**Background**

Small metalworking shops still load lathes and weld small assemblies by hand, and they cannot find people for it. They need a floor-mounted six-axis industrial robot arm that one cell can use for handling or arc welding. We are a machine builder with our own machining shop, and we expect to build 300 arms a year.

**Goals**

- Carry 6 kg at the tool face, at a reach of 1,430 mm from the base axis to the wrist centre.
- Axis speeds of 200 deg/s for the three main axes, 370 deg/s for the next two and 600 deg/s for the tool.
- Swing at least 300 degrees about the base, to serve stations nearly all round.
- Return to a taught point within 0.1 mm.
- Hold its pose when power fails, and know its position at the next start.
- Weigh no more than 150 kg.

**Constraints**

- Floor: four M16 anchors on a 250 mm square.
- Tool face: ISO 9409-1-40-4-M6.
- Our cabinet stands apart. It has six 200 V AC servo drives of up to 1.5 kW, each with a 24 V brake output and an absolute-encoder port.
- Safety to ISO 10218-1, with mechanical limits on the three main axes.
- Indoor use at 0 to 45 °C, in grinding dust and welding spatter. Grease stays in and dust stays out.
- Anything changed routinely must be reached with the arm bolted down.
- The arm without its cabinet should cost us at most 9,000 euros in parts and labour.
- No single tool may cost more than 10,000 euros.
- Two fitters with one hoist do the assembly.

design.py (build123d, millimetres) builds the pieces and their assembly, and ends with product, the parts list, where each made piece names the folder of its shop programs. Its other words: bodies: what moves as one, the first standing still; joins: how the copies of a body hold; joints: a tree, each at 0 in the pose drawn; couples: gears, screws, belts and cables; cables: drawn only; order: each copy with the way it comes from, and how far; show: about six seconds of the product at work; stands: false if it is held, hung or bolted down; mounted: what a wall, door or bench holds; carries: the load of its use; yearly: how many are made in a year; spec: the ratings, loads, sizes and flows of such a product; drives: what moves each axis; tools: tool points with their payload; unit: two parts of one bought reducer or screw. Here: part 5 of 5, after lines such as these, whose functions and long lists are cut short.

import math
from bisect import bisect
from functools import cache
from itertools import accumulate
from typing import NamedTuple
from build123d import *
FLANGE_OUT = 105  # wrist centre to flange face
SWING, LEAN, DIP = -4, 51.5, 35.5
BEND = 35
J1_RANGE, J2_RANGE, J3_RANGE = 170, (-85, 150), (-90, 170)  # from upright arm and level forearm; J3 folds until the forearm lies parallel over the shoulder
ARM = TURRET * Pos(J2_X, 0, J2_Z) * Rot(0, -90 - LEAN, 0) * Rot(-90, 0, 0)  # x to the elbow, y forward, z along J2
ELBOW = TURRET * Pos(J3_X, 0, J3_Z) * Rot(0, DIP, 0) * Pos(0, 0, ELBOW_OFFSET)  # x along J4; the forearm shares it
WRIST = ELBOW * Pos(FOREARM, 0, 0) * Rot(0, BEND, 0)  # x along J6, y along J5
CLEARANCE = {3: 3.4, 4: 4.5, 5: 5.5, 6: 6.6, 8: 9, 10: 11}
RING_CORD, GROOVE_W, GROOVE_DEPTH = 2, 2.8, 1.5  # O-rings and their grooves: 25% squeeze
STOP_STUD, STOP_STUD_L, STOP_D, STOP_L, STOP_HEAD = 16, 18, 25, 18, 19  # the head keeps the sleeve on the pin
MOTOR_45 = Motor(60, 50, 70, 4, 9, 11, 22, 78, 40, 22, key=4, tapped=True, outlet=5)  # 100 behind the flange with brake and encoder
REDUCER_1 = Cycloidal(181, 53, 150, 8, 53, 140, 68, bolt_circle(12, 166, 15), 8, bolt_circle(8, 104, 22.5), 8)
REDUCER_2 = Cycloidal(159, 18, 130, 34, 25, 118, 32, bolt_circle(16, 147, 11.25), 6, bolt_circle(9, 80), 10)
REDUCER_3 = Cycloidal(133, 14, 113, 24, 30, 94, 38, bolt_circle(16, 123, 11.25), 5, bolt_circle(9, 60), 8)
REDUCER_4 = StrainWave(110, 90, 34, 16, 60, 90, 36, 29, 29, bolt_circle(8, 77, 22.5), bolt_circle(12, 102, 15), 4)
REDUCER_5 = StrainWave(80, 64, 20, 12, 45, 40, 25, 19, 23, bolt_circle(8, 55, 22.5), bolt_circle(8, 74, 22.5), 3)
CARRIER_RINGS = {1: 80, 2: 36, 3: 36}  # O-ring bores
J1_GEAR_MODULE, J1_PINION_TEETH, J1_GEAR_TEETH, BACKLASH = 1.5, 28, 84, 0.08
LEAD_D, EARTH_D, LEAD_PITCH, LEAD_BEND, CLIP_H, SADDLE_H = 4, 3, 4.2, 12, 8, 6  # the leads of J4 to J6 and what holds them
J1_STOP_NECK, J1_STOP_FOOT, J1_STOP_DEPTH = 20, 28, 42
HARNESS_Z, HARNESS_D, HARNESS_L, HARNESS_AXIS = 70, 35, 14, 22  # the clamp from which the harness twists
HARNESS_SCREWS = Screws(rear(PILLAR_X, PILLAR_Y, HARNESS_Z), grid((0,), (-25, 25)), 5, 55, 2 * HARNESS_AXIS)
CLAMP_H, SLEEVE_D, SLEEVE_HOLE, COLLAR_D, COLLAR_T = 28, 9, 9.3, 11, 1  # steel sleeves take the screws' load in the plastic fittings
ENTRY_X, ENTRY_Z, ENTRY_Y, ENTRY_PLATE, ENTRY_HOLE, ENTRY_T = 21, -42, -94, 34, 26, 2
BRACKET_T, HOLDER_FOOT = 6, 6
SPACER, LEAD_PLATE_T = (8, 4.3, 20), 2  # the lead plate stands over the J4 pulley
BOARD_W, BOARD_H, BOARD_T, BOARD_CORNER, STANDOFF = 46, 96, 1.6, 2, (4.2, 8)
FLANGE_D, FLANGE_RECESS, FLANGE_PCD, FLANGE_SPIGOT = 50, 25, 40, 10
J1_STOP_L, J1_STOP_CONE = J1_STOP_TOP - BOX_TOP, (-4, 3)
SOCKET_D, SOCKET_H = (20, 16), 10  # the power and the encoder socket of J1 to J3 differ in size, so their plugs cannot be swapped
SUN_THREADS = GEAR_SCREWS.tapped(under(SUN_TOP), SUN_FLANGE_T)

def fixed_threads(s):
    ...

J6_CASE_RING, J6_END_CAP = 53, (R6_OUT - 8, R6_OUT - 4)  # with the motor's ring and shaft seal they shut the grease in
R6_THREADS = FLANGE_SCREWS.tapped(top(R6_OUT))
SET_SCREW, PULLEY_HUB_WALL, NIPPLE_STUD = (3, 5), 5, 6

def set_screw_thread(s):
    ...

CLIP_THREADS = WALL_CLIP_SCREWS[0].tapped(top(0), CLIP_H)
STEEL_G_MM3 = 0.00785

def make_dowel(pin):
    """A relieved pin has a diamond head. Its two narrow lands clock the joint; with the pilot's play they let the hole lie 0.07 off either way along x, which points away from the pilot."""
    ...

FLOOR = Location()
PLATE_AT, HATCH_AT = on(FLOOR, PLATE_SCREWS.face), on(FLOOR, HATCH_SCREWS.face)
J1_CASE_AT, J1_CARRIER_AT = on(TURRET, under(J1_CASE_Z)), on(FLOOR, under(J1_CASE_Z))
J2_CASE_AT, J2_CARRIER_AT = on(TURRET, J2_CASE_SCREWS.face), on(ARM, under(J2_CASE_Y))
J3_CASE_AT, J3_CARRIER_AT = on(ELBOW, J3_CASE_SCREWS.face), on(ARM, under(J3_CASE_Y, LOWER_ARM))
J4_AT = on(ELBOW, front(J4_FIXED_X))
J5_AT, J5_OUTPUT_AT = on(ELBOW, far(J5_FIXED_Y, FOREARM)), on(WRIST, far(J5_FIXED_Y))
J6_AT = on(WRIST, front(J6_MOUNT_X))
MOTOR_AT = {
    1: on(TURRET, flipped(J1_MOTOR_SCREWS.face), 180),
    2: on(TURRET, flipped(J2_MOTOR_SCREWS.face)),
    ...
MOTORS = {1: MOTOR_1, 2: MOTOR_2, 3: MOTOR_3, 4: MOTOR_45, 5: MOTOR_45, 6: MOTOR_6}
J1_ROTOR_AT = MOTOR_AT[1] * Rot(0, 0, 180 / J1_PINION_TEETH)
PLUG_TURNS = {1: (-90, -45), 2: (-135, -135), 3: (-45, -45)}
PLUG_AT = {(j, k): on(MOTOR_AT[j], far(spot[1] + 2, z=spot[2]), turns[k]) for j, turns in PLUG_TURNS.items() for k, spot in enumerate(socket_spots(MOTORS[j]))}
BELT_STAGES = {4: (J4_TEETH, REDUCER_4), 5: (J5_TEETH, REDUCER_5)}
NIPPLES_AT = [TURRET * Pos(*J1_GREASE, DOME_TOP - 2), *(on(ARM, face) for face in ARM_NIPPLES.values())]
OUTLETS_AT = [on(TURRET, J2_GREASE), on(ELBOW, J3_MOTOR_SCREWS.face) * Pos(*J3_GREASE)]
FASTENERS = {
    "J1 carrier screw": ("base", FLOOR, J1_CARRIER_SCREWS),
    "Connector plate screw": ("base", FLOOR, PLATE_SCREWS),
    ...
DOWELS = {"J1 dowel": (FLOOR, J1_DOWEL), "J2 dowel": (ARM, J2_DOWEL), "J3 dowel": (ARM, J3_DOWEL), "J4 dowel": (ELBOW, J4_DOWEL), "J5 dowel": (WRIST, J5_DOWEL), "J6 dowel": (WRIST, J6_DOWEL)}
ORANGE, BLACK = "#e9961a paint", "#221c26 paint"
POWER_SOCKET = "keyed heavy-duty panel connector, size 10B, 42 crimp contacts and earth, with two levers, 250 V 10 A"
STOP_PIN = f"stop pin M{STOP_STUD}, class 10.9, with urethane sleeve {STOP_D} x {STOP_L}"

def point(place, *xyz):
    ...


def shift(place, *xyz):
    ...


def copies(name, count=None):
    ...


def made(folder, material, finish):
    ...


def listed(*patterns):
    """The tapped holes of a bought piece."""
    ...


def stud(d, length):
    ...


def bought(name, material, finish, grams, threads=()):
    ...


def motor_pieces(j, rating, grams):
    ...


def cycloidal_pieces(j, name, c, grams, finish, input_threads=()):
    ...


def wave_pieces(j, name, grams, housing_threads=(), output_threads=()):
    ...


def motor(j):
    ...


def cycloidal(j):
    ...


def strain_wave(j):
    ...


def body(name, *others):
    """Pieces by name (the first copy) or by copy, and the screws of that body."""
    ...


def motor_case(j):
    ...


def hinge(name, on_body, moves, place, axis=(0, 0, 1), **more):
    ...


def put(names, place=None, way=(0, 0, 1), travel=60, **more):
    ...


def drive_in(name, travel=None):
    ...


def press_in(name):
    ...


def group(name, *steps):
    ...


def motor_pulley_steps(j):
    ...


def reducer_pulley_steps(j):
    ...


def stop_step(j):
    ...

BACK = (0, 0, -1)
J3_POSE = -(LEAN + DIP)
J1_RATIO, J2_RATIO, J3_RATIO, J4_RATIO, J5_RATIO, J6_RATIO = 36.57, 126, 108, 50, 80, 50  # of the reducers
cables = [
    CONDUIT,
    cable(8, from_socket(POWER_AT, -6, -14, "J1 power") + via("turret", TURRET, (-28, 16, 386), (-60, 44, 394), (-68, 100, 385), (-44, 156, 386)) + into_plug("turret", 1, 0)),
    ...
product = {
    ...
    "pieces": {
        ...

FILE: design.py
        "Holder bracket": made("holder_bracket", "mild steel S235", BLACK),
        "Shoulder cover": made("shoulder_cover", "steel DC01", ORANGE),
        "Arm end cover": made("arm_end_cover", "steel DC01", ORANGE),
        "Wrist cover": made("wrist_cover", "steel DC01", ORANGE),
        "Elbow cover": made("elbow_cover", "aluminium 5052-H32", ORANGE),
        "Rear cover": made("rear_cover", "aluminium 6061-T6", ORANGE),
        "Middle cover": made("middle_cover", "aluminium 6061-T6", ORANGE),
        "Tip cover": made("tip_cover", "aluminium 6061-T6", ORANGE),
        "J4 motor plate": made("j4_motor_plate", "mild steel S235", "zinc steel"),
        "J5 motor plate": made("j5_motor_plate", "mild steel S235", "zinc steel"),
        "Lead plate": made("lead_plate", "steel DC01", "zinc steel"),
        "Lead guide": made("lead_guide", "PA12", "black plastic"),
        "Clamp saddle": made("clamp_saddle", "PA6-GF30", "black plastic"),
        "Clamp cap": made("clamp_cap", "PA6-GF30", "black plastic"),
        "Conduit holder": made("conduit_holder", "PA12", "black plastic"),
        "J1 cable tube": made("j1_cable_tube", "steel C45", "steel"),
        "J4 cable tube": made("j4_cable_tube", "acetal (POM)", "white plastic"),
        "J5 cable tube": made("j5_cable_tube", "acetal (POM)", "white plastic"),
        "J1 pinion": made("j1_pinion", "case-hardening steel 16MnCr5", "steel"),
        "J1 centre gear": made("j1_centre_gear", "case-hardening steel 16MnCr5", "steel"),
        "J4 output hub": made("j4_output_hub", "aluminium 6061-T6", "#3a3430 anodised aluminium"),
        "J4 bearing spacer": made("j4_bearing_spacer", "aluminium 6061-T6", "#3a3430 anodised aluminium"),
        "J6 motor adapter": made("j6_motor_adapter", "aluminium 6061-T6", "aluminium"),
        "Tool flange": made("tool_flange", "alloy steel 42CrMo4", "blackened steel"),
        "Conduit fitting": made("conduit_fitting", "PA12", "black plastic"),
        "J1 stop pin": made("j1_stop_pin", "structural steel S355", "blackened steel"),
        "J3 stop": made("j3_stop", "mild steel S235", ORANGE),
        **{f"{name} gasket": made(f"{name.lower()}_gasket", "rubber NBR", "black rubber") for name in ("Plate", "Hatch", "Elbow", "Wrist")},
        **{f"{name} gasket": made(f"{name.lower()}_gasket", "foam", "black rubber") for name in ("Rear", "Side")},
        "Battery board": made("battery_board", "FR4", "green plastic"),
        **motor_pieces(1, "1.5 kW 4.8 N m", 6100), **motor_pieces(2, "1.5 kW 4.8 N m", 6100), **motor_pieces(3, "750 W 2.4 N m", 3000),
        **motor_pieces(4, "200 W 0.64 N m 6000 rpm", 1200), **motor_pieces(5, "200 W 0.64 N m 6000 rpm", 1200), **motor_pieces(6, "100 W 0.32 N m", 560),
        **cycloidal_pieces(1, "hollow cycloidal reducer, frame 27C, 36.57:1, 265 N m", REDUCER_1, 9500, BLACK, listed(SUN_THREADS)),
        **cycloidal_pieces(2, "cycloidal reducer, frame 42N, 126:1, 412 N m", REDUCER_2, 6600, "steel"),
        **cycloidal_pieces(3, "cycloidal reducer, frame 25N, 108:1, 245 N m", REDUCER_3, 4000, ORANGE),
        **wave_pieces(4, "hollow strain wave reducer, size 25, 50:1, 39 N m", 2100, listed(fixed_threads(REDUCER_4))),
        **wave_pieces(5, "hollow strain wave reducer, size 17, 80:1, 22 N m", 900, listed(fixed_threads(REDUCER_5))),
        **wave_pieces(6, "strain wave reducer, size 17, 50:1, 16 N m", 600, (), listed(R6_THREADS)),
        **{f"J{j} motor pulley": bought(f"HTD 3M pulley, {teeth[0]} teeth, bore {MOTOR_45.shaft} with keyway", "aluminium", "aluminium", 25) for j, (teeth, _) in BELT_STAGES.items()},
        **{f"J{j} reducer pulley": bought(f"HTD 3M pulley, {teeth[1]} teeth, bore {s.shaft} with keyway", "aluminium", "aluminium", 40, listed(set_screw_thread(s))) for j, (teeth, s) in BELT_STAGES.items()},
        "J4 belt": bought("toothed belt HTD 297-3M-9", "rubber", "black rubber", 8),
        "J5 belt": bought("toothed belt HTD 552-3M-9", "rubber", "black rubber", 14),
        "Gear bearing inner ring": bought("ball bearing 6811 C3, 55 x 72 x 9", "steel", "steel", 45),
        "Gear bearing outer ring": bought("ball bearing 6811 C3, 55 x 72 x 9", "steel", "steel", 38),
        "J1 lip seal": bought("lip seal 42 x 55 x 7", "rubber NBR", "black rubber", 12),
        **{f"J4 bearing {ring} ring": bought("sealed ball bearing 6820-2RS C3, 100 x 125 x 13", "steel", "steel", 155) for ring in ("inner", "outer")},
        "J6 case ring": {"bought": f"ORING {J6_CASE_RING}x{RING_CORD}", "material": "rubber NBR"},
        "J6 end cap": bought("steel-cored sealing end cap 10 x 4", "rubber NBR", "black rubber", 1),
        "Stop pin": bought(STOP_PIN, "steel", "blackened steel", 58, stud(STOP_STUD, STOP_STUD_L)),
        "Stop sleeve": bought(STOP_PIN, "TPU", "black rubber", 6),
        "J1 stop sleeve": bought(f"urethane tube {STOP_D} x {J1_STOP_L - J1_STOP_CONE[1]} for a {J1_STOP_NECK} mm pin", "TPU", "black rubber", 11),
        **{f"J{j} motor ring": {"bought": f"ORING {MOTORS[j].pilot}x{RING_CORD}", "material": "rubber NBR"} for j in (1, 2, 3, 6)},
        **{f"J{j} carrier ring": {"bought": f"ORING {d}x{RING_CORD}", "material": "rubber NBR"} for j, d in CARRIER_RINGS.items()},
        **{name: bought(f"angled circular {kind} with cable gland, keyed, M{d} x 1, {rating}", "aluminium", "#b4ae9c paint", grams, [{"male": False, "d": d, "pitch": 1, "from": [0, 0, 0], "to": [0, 0, SOCKET_H - 2]}])
           for name, kind, d, rating, grams in (("Motor plug", "power plug, 6 poles,", SOCKET_D[0], "250 V 30 A", 70), ("Encoder plug", "signal plug, 10 poles,", SOCKET_D[1], "60 V 3 A", 50))},
        "Power socket": bought(POWER_SOCKET, "aluminium", "#9a989e paint", 170),
        "Socket lever": bought(POWER_SOCKET, "steel", "zinc steel", 20),
        "Encoder socket": bought("M23 flange socket, coded 0 degrees, 19 poles, 60 V 7 A", "brass", "chrome", 35),
        "Wrist socket": bought("M23 flange socket, coded 20 degrees, 19 poles, 60 V 7 A", "brass", "chrome", 35),
        "Core plug": bought("cup plug DIN 443, 40 mm", "steel", ORANGE, 14),
        "Plug block": bought("keyed plug-in connector block, 36 poles, leading earth, 250 V 10 A", "PA6", "grey plastic", 30),
        "Wrist plug block": bought("keyed plug-in connector block, 24 poles, leading earth, 250 V 10 A", "PA6", "grey plastic", 20),
        "Conduit": bought("corrugated conduit, 42.5 mm", "PA6", "black plastic", 70),
        "Grommet": bought(f"slit angled sealing grommet with a flange, for a {ENTRY_HOLE} mm hole and two cables", "rubber NBR", "black rubber", 4),
        **{name: bought(f"cushioned saddle clip for {count} leads of {LEAD_D} mm, 2 x M3", "PA6", "black plastic", 3, listed(CLIP_THREADS)) for name, count in (("Lead clip", 3), ("Wide clip", 5))},
        **{f"{name} saddle": bought(f"cushioned metal saddle for {count} leads of {LEAD_D} mm", "aluminium", "aluminium", 3) for name, count in (("Elbow", 5), ("Wrist", 3))},
        "Trunk clip": bought("cushioned P-clip for two cables of 9 mm, M4", "steel", "black rubber", 5),
        "Spacer": bought("spacer sleeve {} x {} x {}".format(*SPACER), "steel", "zinc steel", 6),
        "J3 buffer": bought("rubber ball buffer 25, M6 stud", "steel", "black rubber", 25, stud(6, BRACKET_T)),
        "Grease nipple": bought("grease nipple DIN 71412 A, M6", "steel", "zinc steel", 3, stud(6, NIPPLE_STUD)),
        "Grease outlet screw": {"bought": "ISO7380 M6x6", "finish": ORANGE},
        "Pulley washer": bought("shaft end washer 4.3 x 16 x 1.5", "steel", "blackened steel", 2),
        "Pinion washer": bought("shaft end washer 6.4 x 24 x 2.5", "steel", "blackened steel", 8),
        **{f"{name} sleeve": bought(f"collared spacer sleeve {CLEARANCE[6]} x {SLEEVE_D} x {length}", "steel", "zinc steel", grams) for name, length, grams in (("Holder", HOLDER_FOOT, 2), ("Clamp", CLAMP_H, 7))},
        "Cable grip": bought(f"slit sealing insert for a {HARNESS_D} mm bore and eight cables", "rubber NBR", "black rubber", 12),
        "Grip frame": bought(f"split flanged cable entry frame {HARNESS_D} mm", "PA6", "black plastic", 18),
        "Harness clamp": bought(f"half of a split block clamp {HARNESS_D} mm, for 2 x M{HARNESS_SCREWS.d}", "aluminium", "aluminium", 30),
        "Wrist earth lug": bought("serrated ring terminal M4", "copper", "zinc steel", 1),
        "Earth lug": bought("serrated ring terminal M5", "copper", "zinc steel", 1),
        "Plate washer": {"bought": "ISO7089 M4"},
        "Set screw": {"bought": "ISO4026 M{}x{}".format(*SET_SCREW)},
        "Standoff": {"bought": f"STANDOFF M3x{STANDOFF[1]}"},
        "Earth stud": {"bought": "STUD M5x16"},
        "Earth nut": {"bought": "ISO4032 M5"},
        **{name: bought(f"relieved locating pin {pin.d} x {pin.length}", "steel", "steel", round(STEEL_G_MM3 * make_dowel(pin).volume, 1)) for name, (_, pin) in DOWELS.items()},
        **{name: {"bought": f"{s.standard} M{s.d}x{s.length}", "finish": ORANGE if name.endswith(("cover screw", "plug", "clip screw", "J3 case screw", "stop screw")) and owner != "base" else "blackened steel"}
           for name, (owner, _, s) in FASTENERS.items()},
    },
    "bodies": {
        "base": body("base", "Base", "J1 reducer carrier"),
        "turret": body("turret", "Turret", "J1 reducer case", *copies("J1 main bearing", 2), "J1 case ring", "Gear bearing outer ring", "J1 lip seal", *motor_case(1), "J1 motor ring", "J2 reducer case",
                       *copies("J2 main bearing", 2), "J2 case ring", *motor_case(2), "J2 motor ring", "Cable grip", "Grip frame", "Outlet plate", "Conduit fitting", *copies("Motor plug", 2), *copies("Encoder plug", 2),
                       "Grease nipple", "Grease outlet screw"),
        "J1 centre gear": body("J1 centre gear", "J1 centre gear", "J1 reducer input", "Gear bearing inner ring"),
        "J1 rotor": body("J1 rotor", "J1 rotor", "J1 pinion", "Pinion washer"),
        "J2 rotor": body("J2 rotor", "J2 rotor", "J2 reducer input"),
        "lower arm": body("lower arm", "Lower arm", "J2 reducer carrier", "J3 reducer carrier", "J2 dowel", "J3 dowel", "J2 carrier ring", "J3 carrier ring", "Shoulder cover", "Arm end cover", "Conduit",
                          *copies("Clamp saddle", 2), *copies("Clamp cap", 2), *copies("Clamp sleeve", 4), *copies("Core plug", 2),
                          *copies("Stop pin", 2), *copies("Stop sleeve", 2), *copies("Grease nipple", 3)[1:]),
        "elbow": body("elbow", "Elbow housing", "J3 reducer case", *copies("J3 main bearing", 2), "J3 case ring", *motor_case(3), "J3 motor ring", "Motor plug-3", "Encoder plug-3", "Grease outlet screw-2", "J3 stop",
                      "Holder bracket", "Conduit holder", *copies("Holder sleeve", 2), "J3 buffer", "Entry plate", "Grommet", "Plug block", "Earth lug-3", "Elbow cover", "J4 reducer housing", "J4 crossed rollers", *motor_case(4), "J4 motor plate", "J4 belt",
                      "J4 bearing outer ring", "Elbow gasket", "Trunk clip", "Lead plate", *copies("Spacer", 2), "Elbow saddle", *copies("Plate washer", 4)),
        "J3 rotor": body("J3 rotor", "J3 rotor", "J3 reducer input"),
        "J4 input": body("J4 input", "J4 wave generator", "J4 reducer pulley", "Set screw-1"),
        "J4 rotor": body("J4 rotor", "J4 rotor", "J4 motor pulley", "Pulley washer-1"),

        "forearm": body("forearm", "Forearm", "J4 reducer output", "J4 output hub", "J4 cable tube", "J4 dowel", "Rear cover", "Middle cover", "Tip cover", *copies("Lead clip", 2), "Wide clip", "Lead guide",
                        "J4 bearing inner ring", "J4 bearing spacer", "Rear gasket", "Side gasket", "Wrist plug block", "Earth lug-4", "J5 reducer housing", "J5 crossed rollers",
                        *motor_case(5), "J5 motor plate", "J5 belt", *copies("Plate washer", 8)[4:]),
        "J5 input": body("J5 input", "J5 wave generator", "J5 reducer pulley", "Set screw-2"),
        "J5 rotor": body("J5 rotor", "J5 rotor", "J5 motor pulley", "Pulley washer-2"),
        "wrist": body("wrist", "Wrist housing", "J5 reducer output", "J5 cable tube", "J5 dowel", "Wrist cover", "J6 motor adapter", *motor_case(6), "J6 reducer housing", "J6 crossed rollers",
                      "J6 motor ring", "J6 case ring", "Wrist gasket", "Wrist earth lug", "Wrist saddle"),
        "J6 rotor": body("J6 rotor", "J6 rotor", "J6 wave generator"),
        "flange": body("flange", "Tool flange", "J6 reducer output", "J6 dowel", "J6 end cap"),
    },
    "joins": [
        ["J1 cable tube-1", "Base-1", "press"], ["Gear bearing inner ring-1", "J1 centre gear-1", "press"], ["J4 bearing inner ring-1", "J4 output hub-1", "press"],
        ["J1 lip seal-1", "Turret-1", "press"], ["J6 end cap-1", "J6 reducer output-1", "press"], ["Grommet-1", "Elbow housing-1", "press"], ["Cable grip-1", "Grip frame-1", "press"],
        ["Cable grip-2", "Harness clamp-1", "clamp"], ["J1 stop sleeve-1", "J1 stop pin-1", "press"],
        *([f"{name} gasket-1", "Forearm-1", "glue"] for name in ("Rear", "Side")),  # self-adhesive
        ["Earth stud-1", "Connector plate-1", "press"], *([name, "Battery hatch-1", "press"] for name in copies("Standoff", 4)),  # self-clinching: the plate flows into a groove under the head
        *([f"J{j + 1} dowel-1", f"{host}-1", "press"] for j, host in enumerate(("Base", "Lower arm", "Lower arm", "Forearm", "Wrist housing", "Tool flange"))),
        *([name, "Lower arm-1", "glue"] for name in copies("Core plug", 2)),  # retaining compound
    ],
    # Each range is that of the axis alone. The controller narrows those of J2, J3 and J4 where the folded arm would meet itself or the floor
    "joints": [
        hinge("J1", "base", "turret", J1_CASE_AT, BACK, range=[-J1_RANGE - SWING, J1_RANGE - SWING]),
        hinge("J2", "turret", "lower arm", J2_CASE_AT, BACK, range=[LEAN + end for end in J2_RANGE]),
        hinge("J3", "lower arm", "elbow", J3_CASE_AT, range=[end - J3_POSE for end in J3_RANGE]),
        hinge("J4", "elbow", "forearm", J4_AT, range=[-195, 195], after={"J3": 40}),
        hinge("J5", "forearm", "wrist", J5_AT, range=[-135 - BEND, 135 - BEND]),
        hinge("J6", "wrist", "flange", J6_AT, range=[-360, 360]),
        hinge("J1 centre gear", "turret", "J1 centre gear", J1_CASE_AT, BACK),
        hinge("J1 rotor", "turret", "J1 rotor", MOTOR_AT[1], BACK),
        hinge("J2 rotor", "turret", "J2 rotor", MOTOR_AT[2], BACK),
        hinge("J3 rotor", "elbow", "J3 rotor", MOTOR_AT[3]),
        hinge("J4 input", "elbow", "J4 input", J4_AT),
        hinge("J4 rotor", "elbow", "J4 rotor", MOTOR_AT[4], BACK),
        hinge("J5 input", "forearm", "J5 input", J5_AT),
        hinge("J5 rotor", "forearm", "J5 rotor", MOTOR_AT[5], BACK),
        hinge("J6 rotor", "wrist", "J6 rotor", MOTOR_AT[6]),
    ],
    "couples": [
        {"follows": "J1 centre gear", "drive": "J1", "ratio": -J1_RATIO, "between": ["J1 reducer input-1", "J1 reducer carrier-1"], "unit": True},
        {"follows": "J1 rotor", "drive": "J1 centre gear", "ratio": -J1_GEAR_TEETH / J1_PINION_TEETH, "between": ["J1 pinion-1", "J1 centre gear-1"]},
        {"follows": "J2 rotor", "drive": "J2", "ratio": J2_RATIO, "between": ["J2 reducer input-1", "J2 reducer carrier-1"], "unit": True},
        {"follows": "J3 rotor", "drive": "J3", "ratio": -J3_RATIO, "between": ["J3 reducer input-1", "J3 reducer carrier-1"], "unit": True},
        {"follows": "J4 input", "drive": "J4", "ratio": -J4_RATIO, "between": ["J4 wave generator-1", "J4 reducer output-1"], "unit": True},
        {"follows": "J4 rotor", "drive": "J4 input", "between": ["J4 motor pulley-1", "J4 reducer pulley-1"], "belt": "J4 belt-1"},
        {"follows": "J5 input", "drive": "J5", "ratio": -J5_RATIO, "between": ["J5 wave generator-1", "J5 reducer output-1"], "unit": True},
        {"follows": "J5 rotor", "drive": "J5 input", "between": ["J5 motor pulley-1", "J5 reducer pulley-1"], "belt": "J5 belt-1"},
        {"follows": "J6 rotor", "drive": "J6", "ratio": -J6_RATIO, "between": ["J6 wave generator-1", "J6 reducer output-1"], "unit": True},
    ],
    # J4 has (0.64 x 1.92 - 0.56 for its seals) x 50 = 33 N m and J5 (0.64 - 0.25) x 80 = 31 N m.
    # The J1 bearing allows 980 N m in service. The controller holds J1, J2 and J3 to 400, 600 and 260 N m, takes 0.3 s to full speed, and in a joint move keeps
    # the speeds of J1, J2 and half that of J3 to 200 deg/s together. With 6 kg the bearing then sees 960 N m at worst (arm 32 deg forward, swinging and lifting), 470 N m at rest.
    # The peaks are those of an emergency stop in 0.1 s, which brings 1,740 N m where that bearing allows 1,960 N m.
    "drives": [{"joint": f"J{j}", "by": motor(j)[:2], "rated": rated, "peak": peak, "speed": speed, "brake": True}
               for j, rated, peak, speed in ((1, 265, 662, 200), (2, 412, 1029, 200), (3, 205, 612, 200), (4, 28, 86, 370), (5, 22, 43, 370), (6, 11, 33, 600))],
    "tools": [{"on": "Tool flange-1", "at": point(WRIST, FLANGE_OUT, 0, 0), "payload_kg": 6}],
    "carries": [{"on": ["Tool flange-1"], "newtons": 59}],
    "cables": cables,
    # "opened" O-rings are stretched over their spigots, and "wound" belts are endless ones, laid on before the motor plate is drawn tight
    "order": [
        put("Base"), put("J1 cable tube", FLOOR), press_in("J1 dowel"), put("J1 carrier ring", FLOOR, travel=190), drive_in("Grease drain screw"),
        put("J1 stop pin", FLOOR, travel=130), put("J1 stop sleeve", FLOOR, travel=90), drive_in("J1 stop screw"),
        group("J1 gear set", put(cycloidal(1)), put("J1 case ring", in_place="opened"), put("J1 centre gear", FLOOR), drive_in("Centre gear screw"),
              put(["Gear bearing inner ring", "Gear bearing outer ring"], FLOOR, travel=20)),
        group("turret", put("Turret"), put("J1 lip seal", FLOOR, BACK, 110), put("@J1 gear set", FLOOR, BACK, 130), drive_in("J1 case screw")),
        put("@turret", FLOOR, travel=190), drive_in("J1 carrier screw", 200),
        group("cable grip", put("Grip frame"), put("Cable grip", FLOOR, travel=20)), put("@cable grip", FLOOR, travel=30), drive_in("Grip frame screw"),
        group("J1 motor", put(motor(1)), put("J1 pinion", J1_ROTOR_AT), put("Pinion washer", J1_ROTOR_AT, travel=10), drive_in("J1 pinion screw")),
        put("J1 motor ring", FLOOR, travel=10), put("@J1 motor", FLOOR, travel=80), drive_in("J1 motor screw"),
        group("J2 reducer", put(cycloidal(2)), put("J2 case ring", in_place="opened")),
        put("@J2 reducer", J2_CASE_AT, travel=100), drive_in("J2 case screw"), put("J2 motor ring", J2_CASE_AT, BACK, 10),
        put(motor(2), J2_CASE_AT, BACK, 70), drive_in("J2 motor screw"), drive_in("J2 input screw"),
        put("Grease nipple", NIPPLES_AT[0], travel=20), put("Grease outlet screw", OUTLETS_AT[0], travel=20),
        put("Outlet plate", J2_CASE_AT, travel=20), put("Conduit fitting", J2_CASE_AT, travel=20), drive_in("Fitting screw"),
        group("lower arm", put("Lower arm"), put(copies("Core plug", 2), ARM, travel=20), press_in("J2 dowel"), press_in("J3 dowel"),
              put(["J2 carrier ring", "J3 carrier ring"], ARM, travel=30), stop_step(2), stop_step(3), put(copies("Grease nipple", 3)[1:], ARM, BACK)),
        put("@lower arm", J2_CASE_AT), drive_in("J2 carrier screw"),
        group("J6 reducer", put(strain_wave(6)), put("J6 case ring", J6_AT, BACK, 20)),
        group("J6 drive", put("J6 motor adapter"), drive_in("J6 grease screw"), put("J6 motor ring", J6_AT, BACK, 10), put(motor(6), J6_AT, BACK, 40), drive_in("J6 motor screw"),
              put("@J6 reducer", J6_AT, travel=30), drive_in("J6 input screw"), put("J6 end cap", J6_AT, travel=15)),
        group("flange", put("Tool flange"), press_in("J6 dowel")),
        group("J5 reducer", put(strain_wave(5)), *reducer_pulley_steps(5)),
        group("wrist", put("Wrist housing"), put("Wrist earth lug", path=[shift(WRIST, 0, 28, 0), shift(WRIST, 90, 0, 0)]), drive_in("Wrist earth screw", 90),
              put("Wrist saddle", path=[shift(WRIST, 0, 28, 0), shift(WRIST, 90, 0, 0)]), drive_in("Wrist saddle screw", 90),
              press_in("J5 dowel"), put("J5 cable tube", J5_AT, BACK, 20), put("@J5 reducer", J5_AT, BACK, 70), drive_in("J5 output screw"),
              put("@J6 drive", J6_AT, travel=110), drive_in("J6 housing screw"), put("@flange", J6_AT, travel=20), drive_in("Flange screw"),
              put("Wrist gasket", J5_AT, travel=10), put("Wrist cover", J5_AT, travel=10), drive_in("Wrist cover screw")),
        group("J5 motor", put(motor(5)), put("J5 motor plate", MOTOR_AT[5], travel=30), drive_in("J5 motor screw"), *motor_pulley_steps(5)),
        group("J4 reducer", put(strain_wave(4)), *reducer_pulley_steps(4)),
        group("J4 hub", put("J4 output hub"), put(["J4 bearing inner ring", "J4 bearing outer ring"], J4_AT, travel=25), put("J4 bearing spacer", J4_AT, travel=15)),
        group("forearm", put("Forearm"), put(["Wide clip", *copies("Lead clip", 2)], J5_AT, BACK, 170), drive_in("Wall clip screw"), drive_in("Motor clip screw"),
              put("Wrist plug block", J5_AT, BACK, 170), drive_in("Wrist block screw", 170),
              put("Earth lug-4", J5_AT, BACK, 170), drive_in("Forearm earth screw", 170), press_in("J4 dowel"), put("J4 cable tube", J4_AT, BACK, 20), put("@J4 hub", J4_AT, BACK, 140), drive_in("J4 hub screw"),
              put("@J4 reducer", J4_AT, BACK, 100), drive_in("J4 output screw"), put("@wrist", J5_AT, travel=140), drive_in("J5 housing screw"),
              put("Lead guide", path=[shift(ELBOW, 0, -18.5, 0), shift(ELBOW, 41, 0, 0), shift(ELBOW, 0, -30, 0)]), drive_in("Lead guide screw", 60),
              put("@J5 motor", J5_AT, BACK, 140), put(copies("Plate washer", 8)[4:], J5_AT, BACK), put("J5 belt", in_place="wound"), drive_in("J5 plate screw")),
        group("J4 motor", put(motor(4)), put("J4 motor plate", MOTOR_AT[4], travel=30), drive_in("J4 motor screw"), *motor_pulley_steps(4)),
        group("J3 reducer", put(cycloidal(3)), put("J3 case ring", in_place="opened")),
        group("upper arm", put("Elbow housing"), drive_in("Cone plug"), put("@J3 reducer", J3_CASE_AT), drive_in("J3 case screw"), put("J3 motor ring", J3_CASE_AT, BACK, 10),
              put("Grease outlet screw-2", OUTLETS_AT[1], travel=20), put("J3 stop", J3_CASE_AT, travel=40), drive_in("J3 stop screw"),
              put(motor(3), J3_CASE_AT, BACK, 160), drive_in("J3 motor screw"), drive_in("J3 input screw"),
              put("@forearm", J4_AT, travel=140), drive_in("J4 housing screw"), put("@J4 motor", J4_AT, BACK, 130), put(copies("Plate washer", 4), J4_AT, BACK),
              put("J4 belt", in_place="wound"), drive_in("J4 plate screw"), put("Plug block", J4_AT, BACK), drive_in("Plug block screw"), put("Earth lug-3", J4_AT, BACK), drive_in("Elbow earth screw"),
              put(copies("Spacer", 2), J4_AT, BACK), put("Lead plate", J4_AT, BACK), put("Elbow saddle", J4_AT, BACK), drive_in("Lead plate screw"),
              put("Grommet", J3_CASE_AT, travel=15), put("Entry plate", J3_CASE_AT, travel=10), drive_in("Entry plate screw"), put("Trunk clip", J3_CASE_AT, travel=20), drive_in("Trunk tie screw"),
              put("Holder bracket", J3_CASE_AT, travel=30), put("J3 buffer", J3_CASE_AT, travel=20), put("Conduit holder", J3_CASE_AT, travel=30),
              put(copies("Holder sleeve", 2), J3_CASE_AT, travel=12), drive_in("Holder screw")),
        put("@upper arm", J3_CASE_AT, BACK, 30), drive_in("J3 carrier screw"),
        *(put(f"{name}-{j}", PLUG_AT[j, k], travel=12) for j in PLUG_TURNS for k, name in enumerate(("Motor plug", "Encoder plug"))),
        put("Shoulder cover", J2_CASE_AT, travel=15), drive_in("Shoulder cover screw"), put("Arm end cover", J2_CASE_AT, travel=15), drive_in("Arm end cover screw"),
        put(copies("Clamp saddle", 2), J2_CASE_AT, travel=30), put("Conduit", J2_CASE_AT, travel=30), put(copies("Clamp cap", 2), J2_CASE_AT),
        put(copies("Clamp sleeve", 4), J2_CASE_AT), drive_in("Clamp screw"),
        put("Elbow gasket", J4_AT, BACK, 110), put("Elbow cover", J4_AT, BACK, 110), drive_in("Elbow cover screw"),
        put(["Rear gasket", "Side gasket"], J5_AT, BACK, 15), put("Rear cover", J5_AT, BACK, 15), drive_in("Rear cover screw"), drive_in("Service plug"), drive_in("Blanking screw"),
        put("Middle cover", J5_AT, BACK, 15), drive_in("Middle cover screw"), put("Tip cover", J5_AT, BACK, 20), drive_in("Tip cover screw"), drive_in("Tip plug"),
        put("Earth lug-2", PLATE_AT, travel=110), drive_in("Base earth screw", 110),
        put("Harness clamp", PLATE_AT, travel=110), put("Cable grip-2", PLATE_AT, travel=110), put("Harness clamp-2", PLATE_AT, travel=110), drive_in("Harness clamp screw", 110),
        group("connector plate", put("Connector plate"), put("Earth stud", PLATE_AT, travel=20), put("Earth lug", PLATE_AT, BACK, 20), put("Earth nut", PLATE_AT, BACK, 20),
              put(["Power socket", *copies("Socket lever", 2)], PLATE_AT, travel=30), drive_in("Socket screw"), put(["Encoder socket", "Wrist socket"], PLATE_AT, travel=30), drive_in("Encoder socket screw")),
        put("Plate gasket", PLATE_AT, travel=20), put("@connector plate", PLATE_AT, travel=50), drive_in("Connector plate screw"),
        group("battery hatch", put("Battery hatch"), put(copies("Standoff", 4), PLATE_AT, travel=20), put("Battery board", PLATE_AT, BACK, 20), drive_in("Board screw")),
        put("Hatch gasket", PLATE_AT, travel=20), put("@battery hatch", PLATE_AT, travel=60), drive_in("Hatch screw"),
        put("Bottom cover", FLOOR, BACK, 20), drive_in("Bottom cover screw"),
    ],
    "show": [
        {"move": {"J2": 40, "J3": 70, "J5": 0}, "seconds": 1},
        {"move": {"J1": -70, "J2": 95, "J3": 85, "J5": 0, "J6": 90}, "seconds": 1.1},
        {"move": {"J2": 55, "J3": 100, "J4": 90, "J5": -90, "J6": -90}, "seconds": 0.9},
        {"move": {"J1": 105, "J4": -110, "J5": 20, "J6": 270}, "seconds": 1.3},
        {"move": {"J2": 95, "J3": 85, "J4": 0, "J5": 0, "J6": 180}, "seconds": 0.9},
        {"move": {"J1": 0, "J2": 0, "J3": 0, "J4": 0, "J5": 0, "J6": 0}, "seconds": 1.3},
    ],
    # It is lifted on two slings, one in the turret's eye and one on an M8 eyebolt in the elbow's pads
    "stands": False,
    "mounted": ["Base-1"],
    "spec": {"grams": 134000, "mates": [["Tool flange-1", f"PCD {FLANGE_PCD}"], ["Base-1", "holes 250"]]},
}
